Subject: Handling robot for our machining cells

Hello,

We build cells in which one robot loads castings into machine tools. We need a floor-mounted, six-axis industrial robot arm for them, about 1,500 a year. It should be a middle-priced machine: dependable, but not a showpiece.

It must carry 50 kg at the tool flange, gripper included, and reach 2,050 mm from the base axis to the wrist centre. From the base outward the axes should run at 175, 175, 175, 250, 250 and 355°/s. We need ±180° at the base, 90° back and 135° forward of upright at the shoulder, 280° at the elbow, then ±360°, ±125° and ±360° at the wrist. Allow load moments of 206, 206 and 127 N m on the three wrist axes. Returning to a point from the same direction, it should repeat within ±0.1 mm.

Floor space is short. The base, with its sockets but without the mating plugs, must stand within a 650 mm square on four M20 anchors. Our mezzanine limits the arm to 620 kg.

Chips and coolant fly about. Forearm and wrist must meet IP67, the rest IP54. Castings swing close to the arm, so motors, cables and hoses must be enclosed. At the elbow we need two 6 mm air lines at 6 bar, a 24 V, 1 A tool supply with signals, and four spare wires. The control cabinet is a separate order and feeds the arm at 400 V.

The tool face must follow ISO 9409-1-100-6-M8. Please deliver each arm with an adapter for our grippers: four posts on a 110 mm square, standing 30 mm proud, with 10 mm necks and 16 mm heads.

Regards,
Cell Engineering

## Design

**Where the weight sits**

The load case that sets the arm is 50 kg held level at full stretch. A moment of 206 N m on 490 N puts the load 0.42 m from the wrist centre, so I size for that, not for a load at the flange.

I choose a plain serial arm. A parallel link would let the elbow motor sit at the shoulder, but such a link passes through a dead point within 180°, and the elbow needs 280°. The links are 150 mm of shoulder offset, an 870 mm lower arm, a 170 mm elbow offset and 1,016 mm to the wrist centre. Reach is 150 + 870 + √(170² + 1,016²) = 2,050 mm.

The next choice is where the wrist motors go. Each weighs 4.4 kg. With two of them near the wrist, 0.9 m out, the elbow carries another 8.8 × 9.81 × 0.9 = 78 N m, and their cables must cross a joint that rolls ±360°. I put all three behind the forearm and send the power forward through concentric shafts. No cable then passes the elbow.

Weight near the floor does little harm, so the base is grey iron. Turret and lower arm are ductile iron. Elbow housing and forearm are A356, because the shoulder and elbow motors lift them. In the lower arm's plain beam, 150 by 109 mm with 12 mm walls, J2's whole peak torque gives about 35 MPa.

**Six drives**

Every axis gets a 400 V servo motor with brake and absolute encoder, and a cycloidal reducer, which has little play and takes the link's tilting moment in its own bearings. All motors stay below 4,000 rpm; the fastest, J6, needs 355/6 × 65 = 3,850.

- J1 gears 131.55 to 1 and gives 60 × 131.55 × 0.8 = 6,314 N m at peak; its reducer allows 6,370. I estimate 600 kg m² at full stretch, so it reaches 175°/s in about 0.3 s.
- J2 has 129 to 1 and 3,290 N m rated, but its reducer is rated 3,136. The payload at the flange takes 50 × 9.81 × 2.075 = 1,018 N m. With the arm I estimate 2,800, and 2,920 with the load at its outer limit.
- J3 is the tight one. I estimate 1,030 N m with the load at the flange, and 490 × 0.245 = 120 more at the limit. That is 1,150 against the reducer's 1,176, and it is why those 78 N m of wrist motors could not go forward.
- J4, J5 and J6 give 234, 233 and 156 N m rated, against 206, 206 and 127.

J4's reducer also carries the whole forearm. I estimate 2,260 N m of tilt when J3 starts. Two taper-roller bearings back to back, with pressure centres 69 mm apart, take 2,260/0.069 = 33 kN each, against 116 rated.

**Turning a full circle and still stopping**

A fixed block at the base would cost J1 its own width of travel. Instead, a dog on the turret pushes a sliding stopper 35 mm along a pocket on to a urethane pad, which stops the turret about 2° beyond 180° either way. At 265 mm radius the drive's peak makes 24 kN there. J2 and J3 stop on urethane buffers 2° beyond their ranges.

**Cables through three joints**

A motor on J1's axis would force the cables outside. I stand it 138 mm off the axis and gear it to a hollow reducer. A fixed steel pipe of 52 mm bore carries a 25 mm bundle through, and a lip seal on the pipe holds the grease back. J3 is built the same way.

At J2 the motor lies on the axis, on the right. The lower arm hangs on the left, so its outer side is free, and the bundle enters there in one turn round the axis through a 72 mm bush. Inside the joints the wires lie loose and greased, tied at mid-range. They twist by about 430° a metre at the ends of J1 and J3, above the 360 usual for such cable.

Two sockets on a plate behind the base take power and signals. Air, tool supply and spare wires end on a panel under the forearm's root.

**Inside the wrist**

J5 is driven by a 24 mm tube and J6 by a 12 mm shaft inside it. If I geared J6 down at the elbow, the shaft would carry 390 N m, or over 1,100 MPa. So all its reduction, 65 to 1, sits at the flange, and its shaft and mitre gears carry only the motor's 8 N m. At the shaft's thinnest neck, 9.1 mm, that is 54 MPa.

Unsupported over its 850 mm, the shaft would whirl near 2,000 rpm. Two bronze bushes in the tube cut the longest free length to 390 mm and lift that to about 9,500.

J6's train crosses the tilt axis by mitre gears and three spur gears under a flat side cover. J5's reducer holds the hand on the right, and a thin bearing steadies it on the left.

**Making 1,500 a year**

The big housings have deep rooms, many bosses and machined joints on several sides. Sand casting with cores suits that shape and number; welding would mean long seams and distortion. I allow 1° of draft and 3 mm of stock on machined faces. Each motor pad is milled 3.5 mm larger all round than its flange, so that flange and O-ring still sit on cut metal after 1.5 mm of core shift.

Flat covers and brackets are laser-cut sheet. The two deep hoods and the cable cover are cast. Shafts, pipes and flanges are turned or cut from bar. The spur gears are hobbed and hardened, but their teeth are not ground, so each pair gets 0.2 mm of backlash. Motors, reducers, bearings and mitre gears are bought.

**Putting it together, and opening it again**

The turret goes on the base with J1's reducer already in it, and is bolted from below. J2's reducer, both turret motors and the lower arm follow. The elbow is built on a bench with its four motors and the nested shafts. Forearm comes next, then the finished wrist, which slides on to two splines and bolts up at a collar.

The harness goes in before the covers close. The connector plate pulls out about 150 mm while still wired. The reducers have grease inlets and outlets that can be reached from outside.

**Against the brief**

- Payload and wrist moments: met at J6, 156 N m against 127; the rest is not yet shown. J3 has only 2% in hand on an estimated load, J2 7% and J4's bearings 8% in tilt, and J4 and J5 must also lift the hand itself with the 27 N m they have beyond 206. The model's masses must settle these, or larger units go in. A J1 start at peak torque and full stretch would tilt J3's main bearings by an estimated 2,700 N m, of which the payload makes 50 × 10.5 × 2.47 × 1.45 = 1,880. They allow 2,450, so the controller must start J1 more gently there. J2 needs the same care when it lifts the stretched arm, because J3 has to hold the forearm against the start.
- Reach: met, 2,050 mm.
- Speeds: met by gearing, at 3,850 rpm or less for one axis alone and under 4,000 when the wrist axes move together.
- Ranges: met. J1 to J3 have stops just beyond theirs, and J4 and J6 need none. J5 has no stop, so only the controller keeps the hand off the wrist's neck; a buffered stop must be added. The controller must narrow J3 as J2 moves.
- Repeatability: to be tested. J1's gear backlash alone is 0.2/109/35 × 2,050 = 0.11 mm of lost motion at the wrist, which approach from one side should hide.
- Base: met, 567 by 550 mm of the 650 allowed, over the sockets, on four M20 anchors.
- Mass: met, 562 kg with the adapter, against 620.
- IP67 and IP54: to be tested. O-rings, lip seals and gaskets close the joints, and the wrist collar has a port for a leak test.
- Enclosure, 400 V, air, 24 V supply and spare wires: met. Two 6 mm hoses, four wires and the 24 V reach the elbow's panel under covers; 1 A loses 2 × 3.8 × 0.018/0.14 = 1 V on the way.
- Tool face and posts: met, with six M8 on a 100 mm circle round a 63 mm pilot, and 30 mm posts at 110 mm.
- Dependability: not shown. The life of gears, bearings and reducers must be worked out for your cycle.
- Price: not costed. Cast housings and bought drives suit the middle of the market.

Some weak spots remain. The model that follows still has the first two, which must be put right before release. The stops aren't shown to bear the drives' peak torque, which puts 24,000/(36 × 16) = 42 MPa on J1's urethane pad, and can't take a crash at full speed, where J1 alone brings ½ × 600 × 3.05² = 2,800 J and the arm can strike someone beyond its range. Those of J1 to J3 need larger buffers with a longer stroke, and must halt the loaded arm from full speed, even if their parts are then renewed, and pass a crash test. The cable twist needs a life test, which I expect it to fail at 430° a metre, so the ties must first leave 180/360 = 0.50 m free along J1 and 140/360 = 0.39 m along J3, which may raise the turret's roof and widen the elbow. Some cast joint edges need a file before painting.

design.py (build123d, millimetres) builds the pieces and their assembly, and ends with product, the parts list, where each made piece names the folder of its shop programs. Its other words: bodies: what moves as one, the first standing still; joins: how the copies of a body hold; joints: a tree, each at 0 in the pose drawn; stops: copies that meet at the end of a range; loops: pins that close a linkage; couples: gears, screws, belts and cables; followers: pushed along until they touch; order: each copy with the way it comes from, and how far; show: about six seconds of the product at work; stands: false if it is held, hung or bolted down; mounted: what a wall, door or bench holds; pushed: stays until it is moved on; yearly: how many are made in a year; spec: the ratings, loads, sizes and flows of such a product; drives: what moves each axis; tools: tool points with their payload; harnesses: wires and cables with their ends, holds and runs, cut to length. Part 1 of 5:

FILE: design.py
"""Six-axis industrial robot arm: 50 kg payload, 2050 mm reach, motors and cables enclosed.

Each link has a frame of its own on its joint, with x forward, y to the robot's left and z up.
An outline is a list of corners (u, v, radius), anticlockwise: (x, y) along z, (x, z) along y and (y, z) along x.
"""
import math
from collections import namedtuple
from functools import cache
from itertools import accumulate

from build123d import *


def record(name, needed, **optional):
    return namedtuple(name, [*needed.split(), *optional], defaults=optional.values())


class Fit(float):
    """A diameter that fits, seals or carries a bearing."""


def polar(radius, angle, centre=(0, 0)):
    return centre[0] + radius * math.cos(math.radians(angle)), centre[1] + radius * math.sin(math.radians(angle))


def ring(circle, count, start=None):
    return [polar(circle / 2, (180 / count if start is None else start) + k * 360 / count) for k in range(count)]


def grid(us, vs):
    return [(u, v) for u in us for v in vs]


def oblong(u0, u1, v0, v1, radius=0):
    return [(u0, v0, radius), (u1, v0, radius), (u1, v1, radius), (u0, v1, radius)]


def centred(width, height, radius=0, at=(0, 0)):
    return oblong(at[0] - width / 2, at[0] + width / 2, at[1] - height / 2, at[1] + height / 2, radius)


def both_u(half):
    return half + [(-u, *rest) for u, *rest in half[::-1] if u]


def both_v(half):
    return half + [(u, -v, *rest) for u, v, *rest in half[::-1] if v]


def swapped(points):
    return [(v, u, *rest) for u, v, *rest in points[::-1]]


def top(z, x=0, y=0): return Plane((x, y, z), (1, 0, 0), (0, 0, 1))
def bottom(z, x=0, y=0): return Plane((x, y, z), (0, 1, 0), (0, 0, -1))
def front(x, y=0, z=0): return Plane((x, y, z), (0, 1, 0), (1, 0, 0))
def rear(x, y=0, z=0): return Plane((x, y, z), (0, 0, 1), (-1, 0, 0))
def left(y, x=0, z=0): return Plane((x, y, z), (0, 0, 1), (0, 1, 0))
def right(y, x=0, z=0): return Plane((x, y, z), (1, 0, 0), (0, -1, 0))
def flipped(plane): return Plane(plane.origin, plane.x_dir, -plane.z_dir)
def spun(plane, angle): return Plane(plane.location * Rot(0, 0, angle))


Screws = record("Screws", "size length grip points", kind="ISO4762")
Round = record("Round", "outer", inner=(), start=0, groove=None, mouths=(0, 0), nose=None, ramp=None)  # steps (diameter, where it ends); groove (diameter, start, width); funnels at the bore's ends; taper (drop, run) at the far end; taper (step, drop, run) where that step begins
Teeth = record("Teeth", "module count start end")
Plate = record("Plate", "thickness outline", holes=(), windows=(), tapped=())
Mitre = record("Mitre", "module count face tip mounting length hub bore key")
Motor = record("Motor", "face corner flange pilot spigot body stator brake cap length shaft reach key draw washer seal screws plug rated peak amps rpm grams")
Reducer = record("Reducer", "ratio outside flange body pilot spigot height carrier nose bore seal face_seal dowel case_screws out_screws torque tilt grams")

# ---------------------------------------------------------------- axes and pose
SHOULDER_HEIGHT, SHOULDER_OFFSET, ARM_LENGTH, ELBOW_OFFSET, FOREARM_LENGTH, HAND_LENGTH = 565, 150, 870, 170, 1016, 175
SHOULDER = (SHOULDER_OFFSET, SHOULDER_HEIGHT)
POSE = {"J1": 0, "J2": -35, "J3": 52, "J4": 0, "J5": 51, "J6": -17}  # J2, J3 and J5 count forward and down
RANGE = {"J1": (-180, 180), "J2": (-90, 135), "J3": (-200, 80), "J4": (-360, 360), "J5": (-125, 125), "J6": (-360, 360)}
PAYLOAD, WRIST_MOMENTS = 50, {"J4": 206, "J5": 206, "J6": 127}

# ---------------------------------------------------------------- shop sizes and standards
DRAFT, STOCK, LEAD_IN, PRINT, CORE_SHIFT = 1, 3, 0.5, 30, 1.5
RUN_OUT = 0.5  # what a reamer leaves at the floor of a blind seat
EDGE_BREAK = 0.5  # on cut edges that a hand meets
PLAY, PRESS, SNUG, RUNNING = 0.04, 0.03, 0.01, 0.05  # off a pilot, on a pressed shaft, on a bearing's seat (k5, N7), and a side in a bought unit
SEAL_DEPTH, CORD = 0.78, 2  # the share of an O-ring's cord that its groove leaves; the usual cord
# Spur teeth run as hardened, not ground. Each wheel is hobbed thin, so a pair has 0.27 of room along its centre line for growth, ovality and fits
BACKLASH = 0.1
MITRE_BACKLASH, PRESSURE_ANGLE = 0.02, 20  # in modules, on each ground mitre gear
PITCH = {3: 0.5, 4: 0.7, 5: 0.8, 6: 1, 8: 1.25, 10: 1.5, 12: 1.75, 16: 2}
TAP_DRILL = {3: 2.5, 4: 3.3, 5: 4.2, 6: 5, 8: 6.8, 10: 8.5, 12: 10.2, 16: 14}
CLEARANCE = {3: 3.4, 4: 4.5, 5: 5.5, 6: 6.6, 8: 9, 10: 11, 12: 13.5, 16: 17.5}
CAP_HEAD = {3: (5.5, 2.5), 4: (7, 3), 5: (8.5, 4), 6: (10, 5), 8: (13, 6), 10: (16, 8), 12: (18, 10), 16: (24, 14)}  # ISO 4762: head, key
BUTTON_HEAD = {4: (7.6, 2.2, 2.5), 5: (9.5, 2.75, 3), 6: (10.5, 3.3, 4), 8: (14, 4.4, 5)}  # ISO 7380: head, height, key
KEYS = {3: (3, 1.8), 4: (4, 2.5), 5: (5, 3), 6: (6, 3.5), 8: (7, 4)}  # DIN 6885: height, depth in the shaft
BEARINGS = {"608": (8, 22, 7), "6801": (12, 21, 5), "6901": (12, 24, 6), "6202": (15, 35, 11), "6804": (20, 32, 7), "6807": (35, 47, 7),
            "6907": (35, 55, 10), "6811": (55, 72, 9), "6812": (60, 78, 10), "6814": (70, 90, 10)}
CIRCLIPS = {35: (37, 30.2, 1.5), 55: (58, 48, 2)}  # DIN 472: groove, inside, thickness
SHIM = 0.5  # nominal: each shim is picked in steps of 0.02, after its stack has been gauged
SHEET, PANEL = 3, 6  # plain covers, and plates that carry threads

# ---------------------------------------------------------------- bought motors and reducers
# Wound for 400 V. Each gives its rated torque (N m) at its amps from standstill to its rpm, and runs to the top speed during a move.
VOLTS, TOP_RPM = 400, 4000
LARGE_MOTOR = Motor(face=150, corner=198, flange=14, pilot=114, spigot=6, body=146, stator=140, brake=180, cap=90, length=215, shaft=28, reach=42, key=8, draw=8, washer=(36, 3, 5), seal=(125, 3),
                    screws=Screws(12, 30, 14, ring(170, 4)), plug="M23 6", rated=22, peak=60, amps=15, rpm=2000, grams=(11000, 4500, 3000, 500))  # stator, rotor, brake, encoder
LONG_MOTOR = LARGE_MOTOR._replace(stator=176, brake=216, length=251, rated=30, peak=70, amps=20, grams=(14000, 5700, 3000, 500))
MEDIUM_MOTOR = Motor(face=115, corner=146, flange=12, pilot=95, spigot=4, body=112, stator=125, brake=165, cap=70, length=200, shaft=19, reach=32, key=6, draw=6, washer=(24, 3, 2.5), seal=(98, 2),
                     screws=Screws(8, 22, 12, ring(130, 4)), plug="M17 6", rated=11, peak=26, amps=9, rpm=2000, grams=(6000, 2300, 1600, 300))
SMALL_MOTOR = Motor(face=90, corner=120, flange=10, pilot=80, spigot=3, body=88, stator=92, brake=122, cap=56, length=155, shaft=14, reach=30, key=5, draw=5, washer=(18, 2, 4), seal=(82, 1.5),
                    screws=Screws(8, 20, 10, ring(104, 4)), plug="M12 power 6", rated=3.2, peak=8, amps=2.5, rpm=3000, grams=(2600, 900, 700, 200))
ENCODER_PLUG, SOCKET_SETBACK = "M12 8", 12
ROUND_PLUGS = {"M23 6": (23, 28, 12), "M17 6": (17, 21, 10), "M12 power 6": (12, 18, 9), ENCODER_PLUG: (12, 15, 9)}  # IP67 screw plugs: thread, across, depth in the socket
J2_ARM_ANGLES = [60 + k * 240 / 9 for k in range(10)]  # the cable way takes the top of the circle
J5_BODY_ANGLES = [90 + side * angle for side in (1, -1) for angle in (7, 21, 35, 55, 69, 83, 97, 111)]
REDUCERS = {
    "J1": Reducer(ratio=35, outside=344, flange=52, body=332, pilot=280, spigot=8, height=62, carrier=250, nose=130, bore=62, seal=(284, 3), face_seal=(140, 3), dowel=(10, 100, 0),
                  case_screws=Screws(12, 55, 37, ring(310, 12, 0)), out_screws=Screws(16, 65, 42, ring(200, 8)),
                  torque=(2548, 6370), tilt=8820, grams=(17000, 23000, 2400)),  # N m rated and to start or stop; N m on the main bearings in service; case, carrier, input
    "J2": Reducer(ratio=129, outside=320, flange=22, body=268, pilot=272, spigot=10, height=86, carrier=236, nose=110, bore=0, seal=(274, 2), face_seal=(160, 3), dowel=(10, 98, 0),
                  case_screws=Screws(12, 50, 22, ring(296, 16)), out_screws=Screws(16, 55, 30, [polar(98, a) for a in J2_ARM_ANGLES]), torque=(3136, 7840), tilt=7056, grams=(15000, 29000, 800)),
    "J3": Reducer(ratio=37, outside=250, flange=44, body=208, pilot=200, spigot=12, height=50, carrier=176, nose=84, bore=48, seal=(204, 2), face_seal=(90, 2), dowel=(8, 58, 0),
                  case_screws=Screws(10, 50, 32, ring(228, 12)), out_screws=Screws(10, 35, 20, ring(116, 12)), torque=(1176, 2940), tilt=2450, grams=(8300, 10000, 1200)),
    "J4": Reducer(ratio=37, outside=184, flange=72, body=146, pilot=146, spigot=5, height=78, carrier=132, nose=60, bore=42, seal=(148, 1.5), face_seal=(64, 2), dowel=(6, 42, 0),
                  case_screws=Screws(8, 70, 56, ring(164, 12)), out_screws=Screws(8, 35, 22, ring(84, 12)), torque=(265, 662), tilt=2450, grams=(6200, 4500, 1200)),
    "J5": Reducer(ratio=48, outside=167, flange=10, body=145, pilot=130, spigot=2, height=46, carrier=116, nose=62, bore=0, seal=(136, 2), face_seal=(70, 2), dowel=(6, 0, -48),
                  case_screws=Screws(5, 25, 15, ring(157, 12)), out_screws=Screws(6, 35, 25, [polar(48, a) for a in J5_BODY_ANGLES]), torque=(245, 612), tilt=784, grams=(2300, 3700, 200)),
    "J6": Reducer(ratio=65, outside=144, flange=16, body=120, pilot=106, spigot=3, height=50, carrier=100, nose=40, bore=0, seal=(110, 2), face_seal=(60, 2), dowel=(5, 26, 0),
                  case_screws=Screws(5, 25, 16, ring(132, 12)), out_screws=Screws(8, 20, 7, ring(80, 6, 15)), torque=(167, 412), tilt=882, grams=(1700, 3000, 80)),
}
NOSE, DOWEL_LENGTH, DOWEL_SLOT = 4, 14, (2, 0.02)  # a carrier's pilot and pin; the pin's slot is so much longer and wider than it
# Forearm, wrist and load tilt the J4 unit by 880 N m at rest and 2260 N m when J3 starts. It runs on two taper-roller bearings, back to back, whose
# pressure centres lie 69 apart: 33 kN on each, against ratings of 116 kN running and 200 kN standing
TAPER_BEARING, TAPER_CUP, TAPER_RACE, TAPER_SEATS, TAPER_GRAMS = (100, 140, 25), 20, (124, 134), (22, 43), {"cone": 800, "cup": 350}
J4_PIN_RING, J4_HOLD_FLANGE = 126, (114, 7)  # the cycloid stage between the bearings, and the flange that preloads them
# Ways through the carriers, bore and places: grease goes in on one side of a reducer and comes out on the other
J3_WAY_ANGLE = -62
GREASE_WAYS = {"J1": (8, [polar(59, 270)]), "J2": (10, [polar(72, 140), polar(72, 220)]), "J3": (6, [polar(80, J3_WAY_ANGLE)]), "J4": (5, [polar(42, 270)]), "J5": (10, ring(44, 3))}
WAY_SEALS = {"J3": (8, 1.5), "J4": (7, 1.5)}  # O-rings round the ways that lie outside a carrier's face seal

# ---------------------------------------------------------------- base
BASE_TOP, BASE_DECK, BASE_WALL, BASE_REAR, FOOT_HEIGHT, LUG_HEIGHT = 210, 195, 14, -287, 40, 136
BASE_OUTLINE = both_v([(238, 140, 20), (162, 140, 8), (162, 205, 20), (72, 205, 8), (72, 255, 20), (-125, 255, 20), (-125, 205, 8), (-195, 205, 20), (-195, 140, 8), (-284, 140, 20)])
BASE_CEILING, BASE_BOSS, BASE_SCREW_FACE = 165, 260, 244  # the deck carries the arm's whole moment from the boss to the walls
FEET = [oblong(x0, x1, *ys, 22) for x0, x1 in ((40, 245), (-290, -100)) for ys in ((120, 275), (-275, -120))]
ANCHORS, ANCHOR_HOLE, ANCHOR_FACE = grid((205, -245), (232, -232)), 24, 40  # for M20 anchor bolts
EYEBOLTS = Screws(16, 27, 0, grid((108, -160), (236, -236)))
EYE_LUGS = [oblong(*xs, *ys, 22) for xs in ((46, 136), (-188, -106)) for ys in ((170, 264), (-264, -170))]
EYE_OUTSIDE, EYE_INSIDE, EYE_COLLAR = 63, 35, 35  # DIN 580 M16
# The turret's dog pushes the stopper along its pocket onto a urethane pad, 2 degrees beyond half a turn either way. The stop bears
# the drive's peak torque; the controller brakes before it, and after a crash at speed the stopper, keeper and pads are renewed.
BASE_GUARD, BASE_GUARD_TOP = oblong(-283, -200, -98, 98, 8), 220
STOPPER_X, STOPPER_Z, STOPPER_SIZE, STOPPER_HEIGHT, STOPPER_STEP, STOPPER_HEAD, STOPPER_TRAVEL, STOPPER_PLAY = -252, 204, (45, 60), 48, -4, 30, 35, 0.3
STOPPER_OUTLINE, STOP_PAD = centred(*STOPPER_SIZE, 4), (36, 12, BASE_GUARD_TOP - STOPPER_Z)
POCKET_END = STOPPER_SIZE[1] / 2 + STOPPER_TRAVEL + STOP_PAD[1]
STOPPER_POCKET = centred(STOPPER_SIZE[0] + STOPPER_PLAY, 2 * POCKET_END, 4.5, (STOPPER_X, 0))
KEEPER_OUTLINE = both_v([*BASE_GUARD[2:], (BASE_GUARD[0][0], 58, 4), (-255, 58, 4)])
KEEPER_SCREWS = Screws(8, 30, 12, grid([-217], range(-81, 82, 27)), "ISO7380")
BASE_MARK, BASE_MARK_TOP = oblong(-10, 10, -204, -177, 4), 220
DECK_RIBS, DECK_RIB_TOP = {152: oblong(115, 255, -18, 18, 10), 270: oblong(115, 190, -8, 8, 4)}, 208  # by their angle
BASE_WINDOW, BASE_PANEL = oblong(-110, 110, 36, 160, 12), oblong(-128, 128, 18, 178, 12)
BASE_PANEL_SCREWS = Screws(6, 16, PANEL, swapped(grid((-118, 0, 118), (27, 169)) + grid((-119, 119), [98])))
POWER_AT, SIGNAL_AT, BATTERY_AT, BASE_AIR, EARTH_AT = (-53, 134), (-60, 64), (65, 114), [(56, 50), (88, 50)], [(-88, 99), (-28, 99)]  # (y, z)
DRAIN_AT, DRAIN_HOSE, DRAIN_HEX, DRAIN_UNION = (22, 50), 8, 17, 16  # a hose leads the J1 reducer's old grease from its floor to a plug on the plate

# ---------------------------------------------------------------- turret
J1_SEAT = bottom(BASE_TOP + REDUCERS["J1"].height)
J2_FACE = 30
J2_SEAT = left(J2_FACE, *SHOULDER)
TURRET_JOINT, TURRET_PARTING, TURRET_FLOOR = 8, 281, 345  # the flask parts at that y, and the cores round the disc at that height
TURRET_DRUMS = [(346, 269, 280), (420, 274, 288), (338, 282, 306), (302, 282, TURRET_FLOOR)]  # diameter, from, to
TURRET_RIBS, TURRET_RIB = (40, 82, 175, 215, 310), oblong(130, 166, -13, 13, 10)
TURRET_GUSSET, GUSSET_ANGLE, GUSSET_WIDTH = [(140, 284, 2), (206, 284, 2), (221, 410, 2), (140, 410, 2)], 202, 14
DISC_HOLES = Screws(10, 14, 0, [polar(188, angle) for angle in range(135, 226, 15)])  # for the stops that narrow J1's range
SHOULDER_RING, SHOULDER_BACK, TURRET_WALL = 324, -2, 14
SHOULDER_BOSS, SHOULDER_BOSS_FACE, SHOULDER_TAPS = 26, -7, Screws(8, 10, 0, [polar(140, 90 + side * 22.5) for side in (1, -1)])
SHOULDER_RIB = (22, 56, 10)  # runs from each of those bosses down to the motor bay
SHOULDER_MARK = oblong(20, 52, 140, 163, 3)  # pad of the zero mark, about the J2 axis
SHOULDER_WEB = [(-142, 284, 3), (204, 284, 3), (298, 505, 20), (150, 565, 20), (-142, 472, 20)]
BAY_RIM = Plane((0, -250, 363), (1, 0, 0), (0, -0.8, 0.6))
BAY_OUTLINE = [(-173, -10, 14), (195, -10, 14), (267, 126, 14), (257, 382, 14), (6, 382, 14), (-239, 221, 14), (-228, 50, 14)]
BAY_LIP, BAY_LIP_DEPTH = 20, 22
BAY_SCREWS = Screws(6, 16, 4.5, [*[(-168 + k * 89, 0) for k in range(5)], (223, 64), (257, 128), (254, 209), (250, 290),
                                 *[(247 - k * 79, 372) for k in range(4)], (-70, 320), (-149, 268), (-228, 216), (-218, 54)])
BAY_FACETS = [((0, 28, 0), (0, 1, 0)), ((259, -100, 0), (1, 0.04, 0)), ((0, 0, 665), (0, 0, 1)), ((8, 0, 665), (-0.46, 0, 0.89)),  # a point, the way out
              ((-234, -114, 0), (-0.88, 0.48, 0)), ((-234, -114, 0), (-1, -0.1, 0)), ((-223, -217, 405), (-0.72, 0.05, -0.69)),
              ((0, -254, 358), (0, -0.55, -0.83)), ((0, 0, 322), (0, 0, -1)), ((191, -254, 358), (0.85, -0.03, -0.53))]
CHIMNEY, CHIMNEY_SIDE = [(-134, 300, 8), (42, 300, 8), (42, 425, 25), (6, 464, 25), (-134, 464, 25)], 62
DUCT, DUCT_ROOM, DUCT_END, DUCT_TOP = oblong(-138, -32, 322, 402, 6), oblong(-122, -48, 340, 389, 8), 256, 406
DUCT_DRAFT = 4  # the duct is so much larger all round at its root, to draw from the mould
DUCT_LID, DUCT_WINDOW = oblong(-137, -33, 96, 244, 10), oblong(-119, -51, 114, 226, 10)
DUCT_LID_SCREWS = Screws(6, 12, 3, grid((-130, -40), (106, 230)), "ISO7380")
DUCT_END_SCREWS = Screws(6, 16, 6, swapped(grid((-129, -41), (332, 393))))
STOP_POST, STOP_POST_SIDE = (-117, -55), 81
BUFFER, BUFFER_HEIGHT, BUFFER_Y, OVERRUN = 44, 20, 56, 2
BUFFER_STUD = Screws(10, 14, 0, [(0, 0)])
BACK_STOP_LUG, FRONT_STOP_LUG = both_v([(23, 23, 22), (-36, 25, 2)]), both_v([(27, 27, 26), (-36, 29, 2)])  # round under the buffers, and run into the web
DOG_AT, DOG_LUG, DOG_LUG_TOP = 203, (46, 80), 314
DOG_OUTLINE = both_v([(86, 9, 5), (40, 13, 9), (42, 62, 5), (20, 62, 5), (18, 38, 9), (-18, 38, 14)])
DOG_PLATE, DOG_HEIGHT, DOG_BOSS = 16, 34, centred(40, 78, 14)
DOG_SCREW, DOG_SLEEVE = Screws(12, 50, 21, [(0, -20), (0, 20)]), (13, 22, 24)  # hardened sleeves round the screws take the blow
J1_WHEEL_TEETH, J1_PINION_TEETH = Teeth(2, 109, 0, 18), Teeth(2, 29, 34, 56)
J1_MOTOR_AT = polar(J1_WHEEL_TEETH.module * (J1_WHEEL_TEETH.count + J1_PINION_TEETH.count) / 2, 255)
J1_CHAMBER, J1_CEILING, J1_MOTOR_FACE, J1_PINION_ROOM = 256, 328, 359, (66, 287)
J1_SEAL_BOSS, J1_SEAL_BOSS_TOP, SEAL_SHOULDERS = 96, 351, {"J1": 63, "J3": 49}  # the bores behind the pipes' seals
TURRET_PLUGS = [(30, 108), (92, 72)]
SHOULDER_PORT = right(SHOULDER_BACK + 2, SHOULDER_OFFSET, SHOULDER_HEIGHT + 123)
SHOULDER_POCKET, SHOULDER_POCKET_FLOOR = oblong(96, 132, -12, 12, 8), 12  # leads the grease from that port to the reducer

# ---------------------------------------------------------------- covers of the turret
COVER_WALL, COVER_STOCK = 5, 2
SPOT_FACE, SPOT_FACE_DEPTH = 12, 1.5  # under each screw's head on a cast cover
MOTOR_COVER_FACETS = [((0, 0, 650), (0, 0, 1)), ((0, -274, 0), (0, -1, 0)), ((242, -110, 550), (1, -0.005, 0.05)), ((201, -274, 0), (0.71, -0.71, 0)),
                      ((27, -274, 0), (-0.25, -0.97, 0)), ((14, -40, 650), (-0.4, 0, 0.92)), ((-213, -125, 530), (-1, -0.07, -0.02)),
                      ((-205, -215, 410), (-0.74, -0.45, -0.5)), ((0, -242, 374), (0, -0.64, -0.77)), ((182, -242, 374), (0.88, -0.33, -0.34)),
                      ((30, -35, 649), (-0.53, 0.47, 0.7))]
GUARD_OUTLINE = [(-146, 314, 14), (-28, 314, 14), (234, 567, 55), (162, 631, 55), (15, 576, 40), (-146, 408, 14)]
GUARD_PLATE, GUARD_DEPTH, GUARD_EDGE, GUARD_BOSS = 6, 52, 12, 17
GUARD_SCREWS = Screws(6, 50, 44, [(112, 601), (15, 560), (-115, 424), (10, 366), (150, 501)])
GROMMET, GROMMET_LIP, GROMMET_AT = (34, 40, 46), 2.5, (-85, 364.5)  # bore, groove, outside; it keeps the harness off the guard plate's cut edge
CABLE_EYE, CABLE_EYE_DEPTH = 86, 33
V_RING, V_RING_GRIP, V_RING_ROOM = (80, 92, 9), 0.9, 95  # V-ring VA-80, stretched over the eye bush

# ---------------------------------------------------------------- lower arm
ARM_PARTING, ARM_WALL, ARM_EDGE = 145, 12, 10
BEAM_SIDE = both_u([(50, 0, 16), (75, 105, 14), (75, 660, 300), (109, 790, 150), (109, ARM_LENGTH + 109, 108)])
BEAM_FRONT = [(125, -20, 0), (234, -20, 0), (234, 650, 80), (209, 745, 80), (209, 1000, 0), (125, 1000, 0)]
BEAM_ROOM = [(146, -20, 0), (222, -20, 0), (222, 648, 60), (197, 742, 60), (197, 1000, 0), (145, 1000, 0), (145, 790, 40), (137, 740, 40), (137, 190, 40), (146, 150, 40)]
HUB_SIDE = both_u([(153, -153, 152), (153, 45, 260), (76, 320, 500), (64, 480, 12)])
HUB_FRONT = [(112, -170, 0), (168, -170, 0), (168, -82, 20), (202, -55, 20), (202, 500, 0), (134, 500, 0), (124, 385, 600), (70, 125, 150), (70, -70, 20), (112, -100, 20)]
# The hub's room follows its skin until both have run into the beam, so that the wall stays even
HUB_ROOM_SIDE, HUB_ROOM_FRONT = both_u([(127, 90, 12), (66, 305, 100), (56, 380, 12)]), [(84, 80, 0), (189, 80, 0), (189, 388, 0), (140, 388, 0), (84, 116, 0)]
HUB_RECESS, HUB_DISH, HUB_BOSS, HUB_BOSS_END = 278, 262, 112, 252
ARM_LUG_FACES, ARM_LUG_HITS, ARM_LUG_SIDE = (40, 102), (235, 205), 38
ARM_LUG, ARM_STEP = oblong(*ARM_LUG_FACES, 166, 270, 8), oblong(66, 108, 152, 176, 4)
ARM_LUG_FOOT, ARM_LUG_FLARE = oblong(8, 101, 160, 290, 20), (84, 112)  # the lug spreads into the hub, clear of the buffers
ARM_BOSS, ARM_BOSS_FACE, ARM_BOSS_SCREW = 20, right(104, 52, 315), Screws(6, 10, 0, [(0, 0)])
HEAD_FACE, HEAD_PAD, HEAD_SCREW_FACE = 212, 180, 136
HEAD_PORT = (GREASE_WAYS["J3"][1][0][1], ARM_LENGTH + GREASE_WAYS["J3"][1][0][0])  # the J3 reducer's outlet
HEAD_RIB, HEAD_RIB_PLANE = oblong(69.5, 110, -12, 12, 8), spun(left(0, 0, ARM_LENGTH), J3_WAY_ANGLE)  # is drilled from the reducer to that port
HEAD_WINDOW = [(60, 760, 2), (86, 805, 72), (86, ARM_LENGTH + 86, 85), (-32, ARM_LENGTH + 86, 50), (-86, ARM_LENGTH - 16, 50), (-86, 805, 72), (-60, 760, 2)]
HEAD_COVER = both_u([(70, 742, 14), (104, 800, 90), (104, ARM_LENGTH + 104, 103)])
HEAD_SCREWS = Screws(6, 10, 3, swapped(both_u([(62, 752), (94, 822), polar(95, 22, (0, ARM_LENGTH)), polar(95, 70, (0, ARM_LENGTH))])))
HATCH_FACE, HATCH = 236, oblong(-52, 52, 140, 290, 20)
HATCH_SCREWS = Screws(6, 10, 3, swapped(grid((-43, 43), (158, 272))), "ISO7380")
COVER_LIP = 18
GASKET, GASKET_GAP = 1, 0.85  # as cut, and as squeezed

# ---------------------------------------------------------------- elbow
J3_FACE, J4_FACE = 72, 182
J3_SEAT, J4_SEAT = left(J3_FACE), front(J4_FACE, 0, ELBOW_OFFSET)
ELBOW_SIDE, ELBOW_LEFT, ELBOW_PARTING, ELBOW_WALL, ELBOW_LIP = -222, 68, 0, 9, 15
ELBOW_TUB = [(-138, -103, 62), (116, -69, 18), (116, 28, 18), (-18, 109, 40), (-111, 109, 18), (-173, 47, 18)]
ELBOW_SIDE_SCREWS = Screws(6, 16, 3, [(-104, 100), (-24, 99), (44, 62), (107, 21), (106, -60), (20, -74), (-66, -85), (-141, -50), (-163, 44)])
ELBOW_NOSE, ELBOW_FRONT = oblong(80, 151, -68, 58, 8), 152
NOSE_ROOM, SILL_ROOM = oblong(20, 135, -54, 45, 8), oblong(-10, 134, 0, 66, 8)
ELBOW_PANEL, ELBOW_WINDOW = oblong(-212, 22, -60, 50, 10), oblong(-194, 4, -42, 32, 12)
ELBOW_PANEL_SCREWS = Screws(6, 16, PANEL, grid((-203, -95, 13), (-51, 41)), "ISO7380")
TOOL_SOCKET_AT, USER_SOCKET_AT, ELBOW_AIR = (-50, 4), (-124, -5), [(-12, 14), (-12, -24)]  # (y, z)
GEARBOX = [(-125, 40, 8), (66, 40, 8), (66, 100, 8), (92, 120, 8), (92, 250, 30), (85, 295, 10), (0, 297, 100), (-107, 295, 10), (-125, 235, 30)]
GEARBOX_ROOM = [(-113, 76, 12), (46, 76, 12), (80, 128, 12), (76, 284, 12), (-98, 284, 12), (-113, 235, 12)]
GEARBOX_SPAN, GEARBOX_ROOM_SPAN, GEARBOX_BOSS, GEARBOX_BOSS_LENGTH = (70, 148), (84, 133), 194, 54  # the front wall carries the forearm on that boss
GEARBOX_PAD, GEARBOX_TAPS = oblong(-62, 62, 270, 290, 9), Screws(8, 8, 0, [(-35, 280), (35, 280)])
SIDE_PORT, SIDE_BOSS, SIDE_RIB = left(96, 125, 203), [(-8, 21, 0), (2, 12, 3)], oblong(116, 134, 140, 205, 8)  # boss of the grease port, and the rib under it
J3_RING_BACK, J3_RELIEF = 40, REDUCERS["J3"].outside + 8
# The elbow's lug meets a urethane ring on one of the lower arm's two posts just beyond each end of J3's range.
ELBOW_LUG_FACES, ELBOW_LUG_SPAN, ELBOW_LUG_SIDE = (20, 48), (120, 170), 120
ELBOW_LUG = [*[(*polar(r, ELBOW_LUG_FACES[0]), 4) for r in ELBOW_LUG_SPAN], (146, 112, 10), *[(*polar(r, ELBOW_LUG_FACES[1]), 4) for r in ELBOW_LUG_SPAN[::-1]]]
J3_BUFFER, J3_POST, J3_POST_RADIUS, J3_POST_END, J3_COLLAR = (38, 58, 18), 42, 158, 103, 3  # each ring is stretched over its post's collar into a groove
J3_POST_BACKING = (oblong(-70, 90, 680, 760, 20), 145)  # the wall is thicker under the posts
J3_POSTS = [polar(J3_POST_RADIUS, face - limit - way * (OVERRUN + math.degrees(math.asin(J3_BUFFER[1] / 2 / J3_POST_RADIUS))), (0, ARM_LENGTH))
            for face, limit, way in zip(ELBOW_LUG_FACES, RANGE["J3"][::-1], (1, -1))]
HOOD_RIM = Plane((-173, 0, 47), (0, -1, 0), (-1, 0, 1))  # on it u runs to the right and v up the slope
HOOD_BODY = [(-190, 44, 8), (67, 44, 8), (67, 104, 8), (101, 126, 8), (101, 298, 10), (0, 300.5, 100), (-138, 298, 10), (-138, 195, 20), (-190, 100, 8)]
HOOD_ROOM = [(-118, 60, 8), (10, 60, 8), (10, 118, 8), (83, 118, 8), (83, 275, 8), (-118, 275, 8)]
HOOD_WAY = [(-172, 66, 8), (-100, 66, 8), (-100, 190, 8), (-124, 190, 8), (-172, 100, 8)]
HOOD_FLOOR = oblong(-172, 8, 40, 90, 8)
HOOD_FRONT, WRIST_MOTOR_FACE = 88, 62
HOOD_FLANGE = [(-66, 4, 10), (188, 4, 10), (188, 78, 10), (137, 210, 20), (137, 352, 10), (-100, 352, 10), (-100, 114, 10), (-66, 82, 10)]
HOOD_SCREWS = Screws(6, 16, 4.5, [(-54, 15), (62, 15), (178, 15), (168, 96), (129, 216), (129, 338), (18, 343), (-92, 338), (-92, 240), (-92, 142), (-54, 66)])
HOOD_FACETS = [((0, 0, 281), (0, 0, 1)), ((-122, 0, 240), (-1, 0, -0.12)), ((-122, 0, 240), (-0.6, 0, 0.8)),
               ((0, 85, 220), (-0.02, 1, 0.02)), ((0, -122, 220), (-0.02, -1, 0.02))]
J3_WHEEL_TEETH, J3_PINION_TEETH = Teeth(1.5, 84, 0, 12), Teeth(1.5, 24, 20, 35)
J3_MOTOR_AT = polar(J3_WHEEL_TEETH.module * (J3_WHEEL_TEETH.count + J3_PINION_TEETH.count) / 2, 174)
J3_MOTOR_FACE, J3_CHAMBER, J3_SEAL_BOSS, J4_WHEEL_WAY = 11, (29, 50), 72, 122

# ---------------------------------------------------------------- wrist drives in the elbow, along x
WHEEL_TEETH = {"J4": Teeth(1.5, 74, 0, 14), "J5": Teeth(1.5, 58, 0, 12), "J6": Teeth(1.5, 40, 9, 19)}  # J6 is geared down at the flange only, so its mitre gears carry 8 N m at most
WHEEL_X = {"J4": 139, "J5": 106, "J6": 84}
PINION_TEETH = {"J1": J1_PINION_TEETH, "J3": J3_PINION_TEETH, "J4": Teeth(1.5, 30, 62, 78), "J5": Teeth(1.5, 30, 43, 57), "J6": Teeth(1.5, 40, 30, 42)}
WRIST_MOTOR_AT = {j: polar(WHEEL_TEETH[j].module * (WHEEL_TEETH[j].count + PINION_TEETH[j].count) / 2, angle, (0, ELBOW_OFFSET))
                  for j, angle in (("J4", 145), ("J5", 228), ("J6", 60))}
MOTORS = {"J1": LARGE_MOTOR, "J2": LONG_MOTOR, "J3": MEDIUM_MOTOR, "J4": SMALL_MOTOR, "J5": SMALL_MOTOR, "J6": SMALL_MOTOR}
MOTOR_SEATS = {  # each turned so that its sockets face the harness
    "J1": spun(top(J1_MOTOR_FACE, *J1_MOTOR_AT), 111), "J2": spun(right(-12, *SHOULDER), -90), "J3": spun(right(J3_MOTOR_FACE, *J3_MOTOR_AT), 3),
    **{j: spun(rear(WRIST_MOTOR_FACE, *at), 180) for j, at in WRIST_MOTOR_AT.items()}}
MOTOR_WAYS = {"J2": 60, "J3": 48, "J4": 56, "J5": 56, "J6": 70}
# Each pad is cast, and then milled, so much larger than its motor's flange: flange and O-ring lie on a cut face wherever the core has shifted
PAD_MARGINS = 2, 2 + CORE_SHIFT  # round a motor's flange, as cast and as milled
DRAW_SCREWS, WASHER_PLAY = {"J1": 35, "J3": 16, "J4": 70, "J5": 40, "J6": 25}, 0.2
NOSE_WALL, NOSE_FACE, NOSE_RELIEF = 143, 54, (16, 14)  # where the J4 pinion's nose runs in the gearbox's front wall
TAIL_BOSS, TAIL_FACE = 48, 90  # where the J6 wheel runs in the rear wall; this bearing keeps both shafts from walking back

# ---------------------------------------------------------------- forearm, along x from the elbow
ADAPTER_X, TUBE_ROOT, TUBE_END = J4_FACE + REDUCERS["J4"].height, 292, 856
TUBE_PILOT, COLLAR_PILOT, COLLAR = 114, 74, 126
ROOT_RING, COLLAR_RING = (109, CORD), (69, CORD)  # under the ends of the two spigots
TUBE_SCREWS = Screws(8, 40, 26, ring(148, 12))
COLLAR_SCREWS = Screws(6, 40, 24, [polar(54, 45 + 90 * k + step) for k in range(4) for step in (-15, 0, 15)])
# The back of each flange is cast with a chamfer, 1 of which is left when the screw faces have been cut
TUBE_PROFILE = [(289, 85, 2), (317, 85, 0), (321, 81, 2), (322, 62, 2), (745, 60, 40), (790, 44, 40), (828, 44, 2), (829, 59, 2), (833, 63, 0), (859, 63, 2)]  # x, radius, blend
TUBE_ROOM = [(260, 53, 0), (742, 51, 30), (787, 34, 30), (830, 34, 10), (842, 31, 10), (890, 31, 0)]  # narrows to leave the collar's O-ring a whole floor
TUBE_RIB, TUBE_RIB_TOP = oblong(705, 840, -11, 11, 8), 58
TUBE_RIB_FOOT = ((9, 36), (-1, 49))  # each rib spreads into the waist: by, at radius
TUBE_PADS, TUBE_PAD, TUBE_PAD_FOOT, TUBE_PAD_TOP = (385, 722), (24, 52), 45, 66
TUBE_PAD_OUTLINES = [centred(*TUBE_PAD, 9, (x, 0)) for x in TUBE_PADS]
TUBE_PAD_TAPS = Screws(6, 7, 0, grid(TUBE_PADS, (-16, 16)))

# ---------------------------------------------------------------- wrist body, about the wrist centre
COLLAR_X, COLLAR_THICKNESS = TUBE_END - FOREARM_LENGTH, 24
J5_FACE, J6_FACE = -104, 109
J5_SEAT, J6_SEAT = left(J5_FACE), front(J6_FACE)
NECK_WIDTH, NECK_HEIGHT, NECK_EDGE = 78, 73, 20
NECK_PAD, NECK_PAD_HEIGHT = oblong(-150, -104, -47, 47, 7), 32
COLLAR_PORT = top(COLLAR / 2 - 2, -150)  # for the leak test of the forearm
BARREL_PORT = bottom(-35)
BARREL_PROFILE = [(-61, 73, 1), (-45, 73, 3), (-44, 62, 2), (-32, 61, 3), (-31, 37, 3), (45, 37, 1)]  # y, radius, blend
BARREL_END, BARREL_ROOM, QUILL_WAY, QUILL_SHOULDER = 42, 58, 52.6, -44
BARREL_ROOM_END, PILOT_X = -15, 21  # beyond the large mitre the front wall is thick, and carries the stub shaft's nose
CARTRIDGE_Y, CARTRIDGE_SCREWS = 24, Screws(4, 30, 23, ring(50, 4))  # seated on flange sealant

# ---------------------------------------------------------------- tilting housing
CHEEK, CHEEK_SPAN = both_v([(107, 72, 5), (-87, 101, 86)]), (-94, -74)
HAND_PLATE, HAND_PLATE_SPAN = [(-92, -71, 8), (30, -74, 30), (60, -50, 10), (60, 50, 10), (30, 74, 30), (-92, 71, 8)], (96, 107.5)
HAND_PLATE_DRILL = 11.8  # the J6 case screws' holes are so deep and flat-bottomed, to stay blind in that plate
HAND_LOBE, HAND_LOBE_FACE = oblong(-13, 13, 20, 79, 12), 88
HAND_LOBE_SLOPE = Plane((HAND_LOBE_FACE, 0, 56), z_dir=(-10, 0, 7))  # clears the neck at the end of J5's range
CASE_BODY, CASE_SPAN = both_v([(107, 53, 8), (-36, 53, 14), (-65, 0, 14)]), (46, 90)
CASE_OUTLINE, CASE_LIP = both_v([(135, 0, 14), (105, 54, 14), (-37, 54, 14), (-66, 0, 14)]), 74
CASE_SCREWS = Screws(5, 16, PANEL + GASKET_GAP, both_v([(125, 0), (100, 46), (33, 46), (-32, 46), (-56, 0)]), "ISO7380")
CASE_WINDOW = both_v([(116, 14, 12), (98, 38, 12), (-30, 40, 12), (-48, 0, 14)])
CASE_PORTS = [(68, 15), (68, -15)]
CASE_FLOOR, CROSS_X, CROSS_BOSS, CROSS_WAY, CROSS_BOSS_END, MITRE_WAY = 77, 81, 50, 32.4, -25, 37
J6_PORTS = [(bottom(2 - CROSS_BOSS / 2, CROSS_X), 7), (rear(HAND_LOBE_FACE + 2, 0, 43), 15)]  # into the mitre room, and from the reducer's open face
SIDE_BEARING_Y, SIDE_FLOAT = 50, 1  # the outer ring floats: the reducer alone places the housing
SIDE_SEAL, SIDE_SEAL_Y, SEAL_BOSS = (60, 70, 4), 44.5, 86
CROSS_TEETH, IDLER_TEETH = Teeth(1.5, 42, 66.5, 74.5), Teeth(1.5, 20, 0, 10)
IDLER_AT = (CROSS_X / 2, math.sqrt((CROSS_TEETH.module * (CROSS_TEETH.count + IDLER_TEETH.count) / 2) ** 2 - (CROSS_X / 2) ** 2))
IDLER_NEEDLES, IDLER_WASHER = (10, 14, 10), (10, 24, 1)  # HK1010 and AS1024
MITRE_WASHER, MITRE_SCREW = (4.3, 12, 1), Screws(4, 8, 1, [(0, 0)], "ISO7380")
GEAR_WASHER, GEAR_SCREW, PULLER_SCREWS = (4.3, 15, 1.2), Screws(4, 8, 1.2, [(0, 0)], "ISO7380"), Screws(5, 8, 0, ring(36, 2))
CROSS_Y, CROSS_BEARINGS = 12, (27, 56)
MITRES = {"hollow": Mitre(2, 25, 9, 52, 42, 21.5, 40, 28, 3), "large": Mitre(2, 25, 9, 52, 42, 21.5, 32, 14, 5), "small": Mitre(1.5, 20, 7, 31.6, 24, 12.3, 22, 10, 3)}


def tip(teeth):
    return teeth.module * (teeth.count + 2)


# ---------------------------------------------------------------- turned pieces inside
BEAD, BEAD_AT, BEAD_WIDTH, LINER_PLAY = 0.5, 4, 3, 0.1  # each liner's bead snaps into a groove in its pipe
SEAL_TRACK = 22  # of each pipe's nose is hardened and ground; its 21 degree taper opens the seal's lip
TRACK_MARGIN = 2  # quill, drive tube and drive shaft are hardened under their seals, and so far to each side
BUSH_PRESS, FUNNEL = 0.09, 1.2
J1_PIPE = Round([(96, 0), (Fit(58 - PLAY), 186)], [(52, 186)], -5, (53.2, BEAD_AT - 5, BEAD_WIDTH), (FUNNEL, 0.2), (2, 5.2))
J3_PIPE = Round([(76, 0), (Fit(45 - PLAY), 134)], [(40, 134)], -4, (41.2, BEAD_AT - 4, BEAD_WIDTH), (FUNNEL, 0.2), (1.75, 4.6))
LINERS = {"J1": (62, 194), "J3": (50, 140)}  # flange, length
LINER_WALL, LINER_FLANGE, LINER_SEAT, LINER_RELIEF, LINER_TIP, LINER_DRAFT = 2, 3, 8, 0.3, 0.8, 0.5
EYE_BUSH = Round([(88, 0), (V_RING[0] + BUSH_PRESS, 44)], [(72, 44)], -4, mouths=(4, 3))  # the guard plate lies between its flange and the V-ring
PIPE_SCREWS = {"J1": Screws(6, 16, 5, ring(80, 4)), "J3": Screws(5, 12, 4, ring(62, 4))}
PIPE_SEALS, PIPE_RECESS, QUILL_SEAL = {"J1": (58, 72, 8), "J3": (45, 55, 6)}, 2.7, (35, 55, 7)
RING_SHOULDER, RING_RELIEF = 2, 1  # an input bearing stands on its outer ring alone; the floor is sunk under the ring that turns
WHEELS = {"J1": Round([(tip(J1_WHEEL_TEETH), 18)], [(Fit(78), 10), (116, 18)]),
          "J3": Round([(tip(J3_WHEEL_TEETH), 12)], [(Fit(62), 6), (90, 12)]),
          "J4": Round([(tip(WHEEL_TEETH["J4"]), 14)], [(Fit(54), 6), (80, 14)]),
          "J5": Round([(tip(WHEEL_TEETH["J5"]), 12), (40, 27), (Fit(35 + SNUG), 41)], [(Fit(32 - SNUG), 14), (Fit(24), 41)]),
          "J6": Round([(Fit(20 + SNUG), 5.5), (24, 9), (tip(WHEEL_TEETH["J6"]), 19), (24, 22), (Fit(20 + SNUG), 36)], [(Fit(12), 36)], -1.5)}
TAIL_X = WHEEL_X["J6"] + WHEELS["J6"].start
PINION_NOSE = Round([(Fit(SMALL_MOTOR.shaft + SNUG), 0), (22, 2.5), (15, 4), (Fit(12 + SNUG), 10)], [(5.5, 10)], -12)
WHEEL_TEETH |= {"J1": J1_WHEEL_TEETH, "J3": J3_WHEEL_TEETH}
WHEEL_SCREWS = {"J1": Screws(6, 20, 10, ring(98, 6)), "J3": Screws(5, 12, 6, ring(76, 6)), "J4": Screws(5, 12, 6, ring(66, 6))}
WHEEL_SEAT = {"J1": -33, "J3": -27, "J4": WHEEL_X["J4"] - J4_FACE}  # along the reducer's axis
SET_SCREW, SET_SCREW_AT = (4, 6), 21
J2_DRAW_SCREW = Screws(LONG_MOTOR.draw, 60, 41, [(0, 0)])  # the input gear slides on to the keyed motor shaft, and this clamps it against the shaft's end
INPUTS = {"J1": Round([(70 + SNUG, -56), (78 - PLAY, -33), (114, -18), (90, 50)], [(62, 50)], -66),
          "J2": Round([(44, 50)], [(LONG_MOTOR.shaft, 0), (CLEARANCE[LONG_MOTOR.draw], J2_DRAW_SCREW.grip), (CAP_HEAD[LONG_MOTOR.draw][0] + 2, 50)], -35),
          "J3": Round([(55 + SNUG, -43), (62 - PLAY, -27), (88, -15), (66, 40)], [(48, 40)], -52),
          "J4": Round([(54 - PLAY, -43), (78, -31), (58, 60)], [(47 - SNUG, -35), (42, 60)], -49),
          "J5": Round([(20, 62 - SHIM), (14 + PRESS, 82)], (), 4),
          "J6": Round([(10 + PRESS, SHIM - 4), (16, 40)], (), -16)}
# The J5 and J6 carriers are open behind their input shafts, which stand on an anvil while their mitre gears are pressed on.
# The wrist cap covers the one bore, and an end cap of this size seals the other
J6_END_CAP = (19, 6)
INPUT_JOURNAL = {"J1": 90, "J2": 44, "J3": 66, "J4": 58, "J5": 20, "J6": 16}
# The quill stands out of the wrist, so that the tube is seen into it; the tube then leads the shaft into the stub.
QUILL_X, STUB_X, QUILL_BEARINGS, STUB_BEARINGS, QUILL_SEAL_X, STUB_SEAL_X = -166, -98, (-92, -54), (-54, -49), -102, -30
QUILL = Round([(33, 62), (Fit(35 + SNUG), 84), (40, 112), (Fit(35 + SNUG), 122), (33, 124 - SHIM), (Fit(28 + PRESS + SNUG), 141)],
              [(Fit(24), 36), (21.8, 62), (20, 106), (18.5, 112), (Fit(21), 141)], mouths=(2, 0))
STUB = Round([(18, 27), (14.5, 44), (Fit(12 + SNUG), 73), (Fit(10 + PRESS), 86), (9.5, 119), (Fit(8 + SNUG / 2), 126)], [(9.8, 22), (0, 126)], mouths=(FUNNEL, 0))
STUB_SLEEVE = Round([(Fit(15), 20 - SHIM)], [(Fit(12.05), 20 - SHIM)])  # passes the mitre's thrust to the inner rings
STUB_SEAL, ADAPTER_SEAL, TUBE_SEAL = (15, 21, 3), (24, 40, 7), (12, 16, 3)
CARTRIDGE_RAMP = (1, 1.25, 2.5)  # opens the side seal's lip, where no fitting sleeve could come out again
CARTRIDGE = Round([(Fit(40 - PLAY), 18), (Fit(60 + SNUG), 36), (65, 48)], [(CROSS_WAY, 3), (Fit(35), 48)], 0, (CIRCLIPS[35][0], 42.9 + SHIM, 1.6), ramp=CARTRIDGE_RAMP)
CROSS_SHAFT = Round([(Fit(10 + PRESS), 12 + SHIM), (Fit(15 + SNUG), 26), (20, 44), (Fit(15 + SNUG), 56), (Fit(12 + SNUG), 71)])
CROSS_GEAR = Round([(22, CROSS_TEETH.start), (tip(CROSS_TEETH), CROSS_TEETH.end)], [(Fit(12), 71.5), (18, CROSS_TEETH.end)], CROSS_SHAFT.outer[3][1])
IDLER = Round([(tip(IDLER_TEETH), IDLER_TEETH.end)], [(Fit(IDLER_NEEDLES[1] - SNUG), IDLER_TEETH.end)])
IDLER_SHANK = 8
IDLER_PIN = Round([(Fit(IDLER_SHANK + PRESS), 0), (Fit(IDLER_NEEDLES[0]), 11.2), (20, 13.2)], (), -14)
SHIMS = {"Small mitre": (10, 16), "Large mitre": (14, 20), "Hollow mitre": (28, 40), "Pilot": (16, 21), "Tail": (26, 32), "Cross": (25, 35), "Quill": (45, 55)}
DRIVE_TUBE, DRIVE_TUBE_WALL, DRIVE_TUBE_SPAN = 24, 4, (121, FOREARM_LENGTH - 110)
DRIVE_SHAFT, DRIVE_SHAFT_SPAN = 12, (84, FOREARM_LENGTH - 82)
# The drive shaft turns at 3850 rpm, where it would whirl; greased bushes steady it at mid-span and centre it in the tube's mouth.
STEADY_BUSH, STEADY_X = Round([(DRIVE_TUBE - 2 * DRIVE_TUBE_WALL - 0.4, 20)], [(Fit(DRIVE_SHAFT), 20)]), (510, 870)
DRIVE_KEY, DRIVE_KEY_AT, QUILL_KEY, QUILL_KEY_AT, MITRE_KEY, MITRE_KEY_AT, GEAR_KEY, GEAR_KEY_AT, LARGE_KEY = (4, 14), 10, (3, 12), 132.5, (3, 8), 5.5, (4, 10), 63, (5, 16)
DRIVE_TAPER, SPLINE_NECK, NECK_DEPTH, NECK_BLEND = (0.45, 1.5), 6, 1.2, 4  # the neck lets the hob run out
# The wrist slides on to involute splines, packed with MoS2 paste; their flanks bear under 10 MPa at peak torque.
TUBE_LENGTH, SHAFT_LENGTH = (end - start for start, end in (DRIVE_TUBE_SPAN, DRIVE_SHAFT_SPAN))
TUBE_SPLINE, SHAFT_SPLINE, SPLINE_PLAY = Teeth(0.5, 45, TUBE_LENGTH - 20, TUBE_LENGTH), Teeth(0.5, 21, SHAFT_LENGTH - 16, SHAFT_LENGTH), 0.03
QUILL_SPLINE, STUB_SPLINE = TUBE_SPLINE._replace(start=QUILL.inner[0][1], end=57), SHAFT_SPLINE._replace(start=0, end=17)

# ---------------------------------------------------------------- turned pieces outside, and the tooling
ADAPTER = Round([(170, TUBE_ROOT - ADAPTER_X), (Fit(TUBE_PILOT - 2 * PLAY), TUBE_ROOT - ADAPTER_X + NOSE)],
                [(Fit(REDUCERS["J4"].nose), NOSE + 1), (Fit(ADAPTER_SEAL[1]), NOSE + 1 + ADAPTER_SEAL[2]), (32, TUBE_ROOT - ADAPTER_X + NOSE)])
J4_OUTLET_AT = 12
WRIST_CAP = Round([(70, -10), (140, -5), (174, 9.5)], [(0, -4), (Fit(REDUCERS["J5"].pilot), 0), (168, 9.5)], -14)
FLANGE = Round([(Fit(125), 16)], [(Fit(REDUCERS["J6"].nose), 5), (30, 10), (Fit(63), 16)])  # ISO 9409-1-100-6-M8
TOOL_SCREWS, TOOL_PIN, TOOL_PIN_LENGTH = Screws(8, 35, 24, ring(100, 6, 0)), (8, *polar(50, 30)), 28  # the pin lies midway between two threads
TOOL_PILOT = FLANGE.inner[-1][0]
TOOL_SPACER = Round([(Fit(TOOL_PILOT - PLAY), 0), (125, 13), (Fit(TOOL_PILOT - PLAY), 13 + NOSE)], [(40, 13 + NOSE)], -5)
TOOL_PLATE, TOOL_PLATE_THICKNESS, TOOL_PLATE_CORNER = 132, 20, 5
TOOL_PLATE_OUTLINE = centred(TOOL_PLATE, TOOL_PLATE, TOOL_PLATE_CORNER)
POSTS = Screws(8, 22, 0, grid((-55, 55), (-55, 55)))
POST = Round([(16, -17), (10, 0), (6, 2.5), (8, 22)], (), -30)

# ---------------------------------------------------------------- cable holders and panel fittings
TIE_SCREWS = Screws(6, 12, 3, [(28, -8), (28, 8)])
TIE_BAR = both_v([(36, 16, 4), (20, 16, 4), (20, 10, 2), (-21, 10, 4)])
TIE_SLOTS = [centred(4, 10, 1, (u, 0)) for u in (-14, 14)]
TIE_BOSS, TIE_POST, TIE_FACE = oblong(19, 42, -17, 17, 8), oblong(19, 96, -17, 17, 8), oblong(12, 38, -22, 22, 5)
TIE_SEATS = {"turret": spun(right(-37, -18, 530), 180), "guard": spun(left(DUCT_END + GUARD_PLATE + 10, -14, 436), -45),
             "arm": spun(left(166, -10, 225), 90), "elbow": spun(front(14, -155, 6), -90), "head": spun(left(168, 0, 788), 90)}
TIE_PAD = (22, 28, 2)  # rubber between the cables and the bar
TIE_SPACER = (6.4, 12, 10)
TONGUE_LENGTH, TONGUE_WIDTH, TONGUE_FOOT, TONGUE_Y, TONGUE_TIE = 132, 36, 24, 100, 110  # it hangs from the base's deck, beside the J1 pipe
TONGUE_SEAT = bottom(BASE_TOP - REDUCERS["J1"].out_screws.grip, 0, TONGUE_Y)
TONGUE_SCREWS, TONGUE_SLOTS = Screws(5, 12, 3, [(-10, 17), (10, 17)]), [[(u + TONGUE_TIE, v, r) for u, v, r in slot] for slot in TIE_SLOTS]
EARTH_SCREW = Screws(6, 8, 0, EARTH_AT)  # one for the earth wire, one for the screens. Drawn run home: ring terminal and toothed washer take up 2
POWER_SOCKET, POWER_CUT, POWER_SCREWS = (140, 43, 28), (112, 35), Screws(4, 10, 4, grid((-65, 65), (-16, 16)))  # size 24B bulkhead housing
SIGNAL_SOCKET, SIGNAL_CUT, SIGNAL_SCREWS = (113, 43, 28), (86, 35), Screws(4, 10, 4, grid((-51.5, 51.5), (-16, 16)))  # size 16B
OVER_LEVERS = 57
USER_SOCKET, USER_CUT, USER_SCREWS = (43, 74, 24), (33, 48), Screws(4, 10, 4, grid((-16, 16), (-32, 32)))
TOOL_SOCKET, TOOL_CUT, TOOL_SOCKET_SCREWS = (36, 28, 18), 24, Screws(3, 8, 3, grid((-13.5, 13.5), (-13.5, 13.5)))
BATTERY_CASE, BATTERY_FLANGE, CELL, CELL_PITCH = (76, 66), 92, (34, 61.5), 36  # IEC R20 cells
BATTERY_SCREWS = Screws(4, 12, 6, grid((-41, 41), (-41, 41)))
AIR_THREAD, AIR_HEX, HOSE = (12, 1), 19, 6
PLUG = Screws(8, 10, 1, [(0, 0)])  # bolt of a grease port, on a copper ring
SMALL_PLUG = Screws(6, 8, 1, [(0, 0)], "ISO7380")
NIPPLE_THREAD, NIPPLE_HEX, NIPPLE_HEAD = 6.5, 9, [(3, 3.3, 0), (6, 2.2, 0.8), (7.5, 3.4, 0.8), (10, 2.2, 0)]  # DIN 71412


# ================================================================ sketches and plain bodies
def grown(corners, by):
    """The outline moved outward all round."""
    out = []
    for a, b, c in zip(corners[-1:] + corners[:-1], corners, corners[1:] + corners[:1]):
        u, v = (Vector(*q[:2]) - Vector(*p[:2]) for p, q in ((a, b), (b, c)))
        u, v = u.normalized(), v.normalized()
        point = Vector(*b[:2]) + Vector(u.Y + v.Y, -u.X - v.X) * (by / (1 + u.dot(v)))
        out.append((point.X, point.Y, b[2] and max(b[2] + math.copysign(1, u.cross(v).Z) * by, 2)))
    return out


def blends(corners):
    """Start, middle and end of the arc at each corner."""
    out = []
    for a, b, c in zip(corners[-1:] + corners[:-1], corners, corners[1:] + corners[:1]):
        corner, radius = Vector(*b[:2]), b[2]
        u, v = (Vector(*a[:2]) - corner).normalized(), (Vector(*c[:2]) - corner).normalized()
        half = math.acos(max(u.dot(v), -1)) / 2
        run = radius / math.tan(half)
        out.append((corner + u * run, corner + (u + v).normalized() * (radius / math.sin(half) - radius), corner + v * run) if radius else (corner,) * 3)
    return out


def sketch(corners, plane=Plane.XY):
    arcs, edges = blends([(*c, 0)[:3] for c in corners]), []
    for (start, middle, end), (following, _, _) in zip(arcs, arcs[1:] + arcs[:1]):
        if (end - start).length > 1e-6:
            edges.append(Edge.make_three_point_arc(start, middle, end))
        if (following - end).length > 1e-6:
            edges.append(Edge.make_line(end, following))
    return Face(Wire(edges)).moved(plane.location)


ACROSS = {"x": front(0), "y": left(0), "z": top(0)}


def across(axis):
    return ACROSS[axis] if isinstance(axis, str) else axis


def drafted(height):
    """How far a cast wall leans in over a height."""
    return abs(height) * math.tan(math.radians(DRAFT))


def levels(start, end, parting):
    """Heights of a drafted body's sections, and how far each lies inside the outline at the parting."""
    if parting is None:
        return [(start, 0), (end, 0)]
    widest = min(max(parting, start), end)
    return [(h, drafted(h - widest)) for h in sorted({start, widest, end})]


def slab(axis, corners, start, end, parting=None, edges=(0, 0)):
    """An outline extruded along an axis, with draft from the parting and rounded edges at its two ends."""
    plane, corners = across(axis), swapped(corners) if isinstance(axis, str) and axis == "y" else corners
    with BuildPart() as body:
        if parting is None:
            extrude(sketch(corners, plane.offset(start)), end - start, dir=plane.z_dir)
        else:
            loft([sketch(grown(corners, -lean), plane.offset(h)) for h, lean in levels(start, end, parting)], ruled=True)
        for height, radius in zip((start, end), edges):
            if radius:
                fillet([e for e in body.edges() if abs(plane.to_local_coords(e @ 0.5).Z - height) < 1e-4], radius)
    return body.part


def spindle(axis, profile, at=(0, 0)):
    """A closed profile (radius, height, blend) revolved about an axis."""
    plane = across(axis)
    centre = plane.from_local_coords(at)
    with BuildPart() as body:
        revolve(sketch(profile, Plane(centre, plane.x_dir, -plane.y_dir)), Axis(centre, plane.z_dir))
    return body.part


def drum(axis, diameter, start, end, at=(0, 0), parting=None, edges=(0, 0)):
    side = [(diameter / 2 - lean, h, {start: edges[0], end: edges[1]}.get(h, 0)) for h, lean in levels(start, end, parting)]
    return spindle(axis, [(0, start), *side, (0, end)], at)


def swept(axis, rows):
    """A solid of revolution through rows (height, radius, blend)."""
    return spindle(axis, [(0, rows[0][0]), *[(r, h, blend) for h, r, blend in rows if r], (0, rows[-1][0])])


def faceted(facets, inset=0, limits=(), edge=0):
    """A body with flat facets, moved in by a wall and with rounded edges, then cut off at the limits."""
    with BuildPart() as body:
        Box(1600, 1600, 1600)
        for point, way in facets:
            split(bisect_by=Plane(point, z_dir=way).offset(-inset), keep=Keep.BOTTOM)
        for plane in limits:
            split(bisect_by=plane, keep=Keep.BOTTOM)
        if edge:
            fillet([e for e in body.edges() if all(abs(p.to_local_coords(e @ 0.5).Z) > 1e-4 for p in limits)], edge)
    return body.part


def sculpted(side, face_on, edge=0):
    """What a side outline and a front outline have in common, drafted across the arm and rounded where they meet."""
    with BuildPart() as body:
        add(slab("y", side, 0, 2 * ARM_PARTING, ARM_PARTING))
        add(slab("x", face_on, -200, 200), mode=Mode.INTERSECT)
        if edge:
            sides = {}
            for face in body.faces():
                for e in face.edges():
                    sides.setdefault(e, []).append(face.normal_at(e @ 0.5))
            fillet([e for e, ways in sides.items() if ways[0].dot(ways[-1]) < 0.9], edge)
    return body.part


def stepped(steps, start, outside, mouths=(0, 0)):
    """Radius and height along a row of steps, with a lead-in on every edge that stands out."""
    way, points = 1 if outside else -1, []
    for k, (diameter, end) in enumerate(steps):
        r, begin = diameter / 2, steps[k - 1][1] if k else start
        before = (mouths[0] or LEAD_IN) if k == 0 else LEAD_IN * (way * (diameter - steps[k - 1][0]) > 3 * LEAD_IN)
        after = (mouths[1] or LEAD_IN) if k == len(steps) - 1 else LEAD_IN * (way * (diameter - steps[k + 1][0]) > 3 * LEAD_IN)
        points += [(r - way * before, begin), (r, begin + before)] if r and before else [(r, begin)]
        points += [(r, end - after), (r - way * after, end)] if r and after else [(r, end)]
    return points


def turned(piece):
    inner = piece.inner or [(0, piece.outer[-1][1])]
    outside = stepped(piece.outer, piece.start, True)
    if piece.nose:
        (diameter, end), (drop, run) = piece.outer[-1], piece.nose
        outside[-2:] = [(diameter / 2, end - run), (diameter / 2 - drop, end)]
    if piece.ramp:
        step, drop, run = piece.ramp
        r, begin = piece.outer[step][0] / 2, piece.outer[step - 1][1]
        edge = outside.index((r - LEAD_IN, begin))
        outside[edge:edge + 2] = [(r - drop, begin), (r, begin + run)]
    with BuildPart() as body:
        add(spindle("z", outside + stepped(inner, piece.start, False, piece.mouths)[::-1]))
        if piece.groove:
            diameter, start, width = piece.groove
            remove(drum("z", diameter, start, start + width))
    return body.part


def remove(*bodies):
    add(list(bodies), mode=Mode.SUBTRACT)


def blended(body, radius, *bosses):
    """The body with bosses or ribs on it, and a fillet round the foot of each."""
    joined_up = body.fuse(*bosses)
    return joined_up.solid().fillet(radius, new_edges(body, *bosses, combined=joined_up))


def pins(axis, diameter, start, end, points):
    return [drum(axis, diameter, start, end, at) for at in points]


# ================================================================ machined features, each on the plane that its tool comes down on
Seat = record("Seat", "name plane diameter", depth=0, fit=False, inner=0, above=STOCK + 1)  # a round face or bore
Land = record("Land", "name plane outline", width=0, depth=0, cutter=20, above=STOCK + 1, neck=0)  # a flat face or rim; neck: of a cutter that reaches under a lip
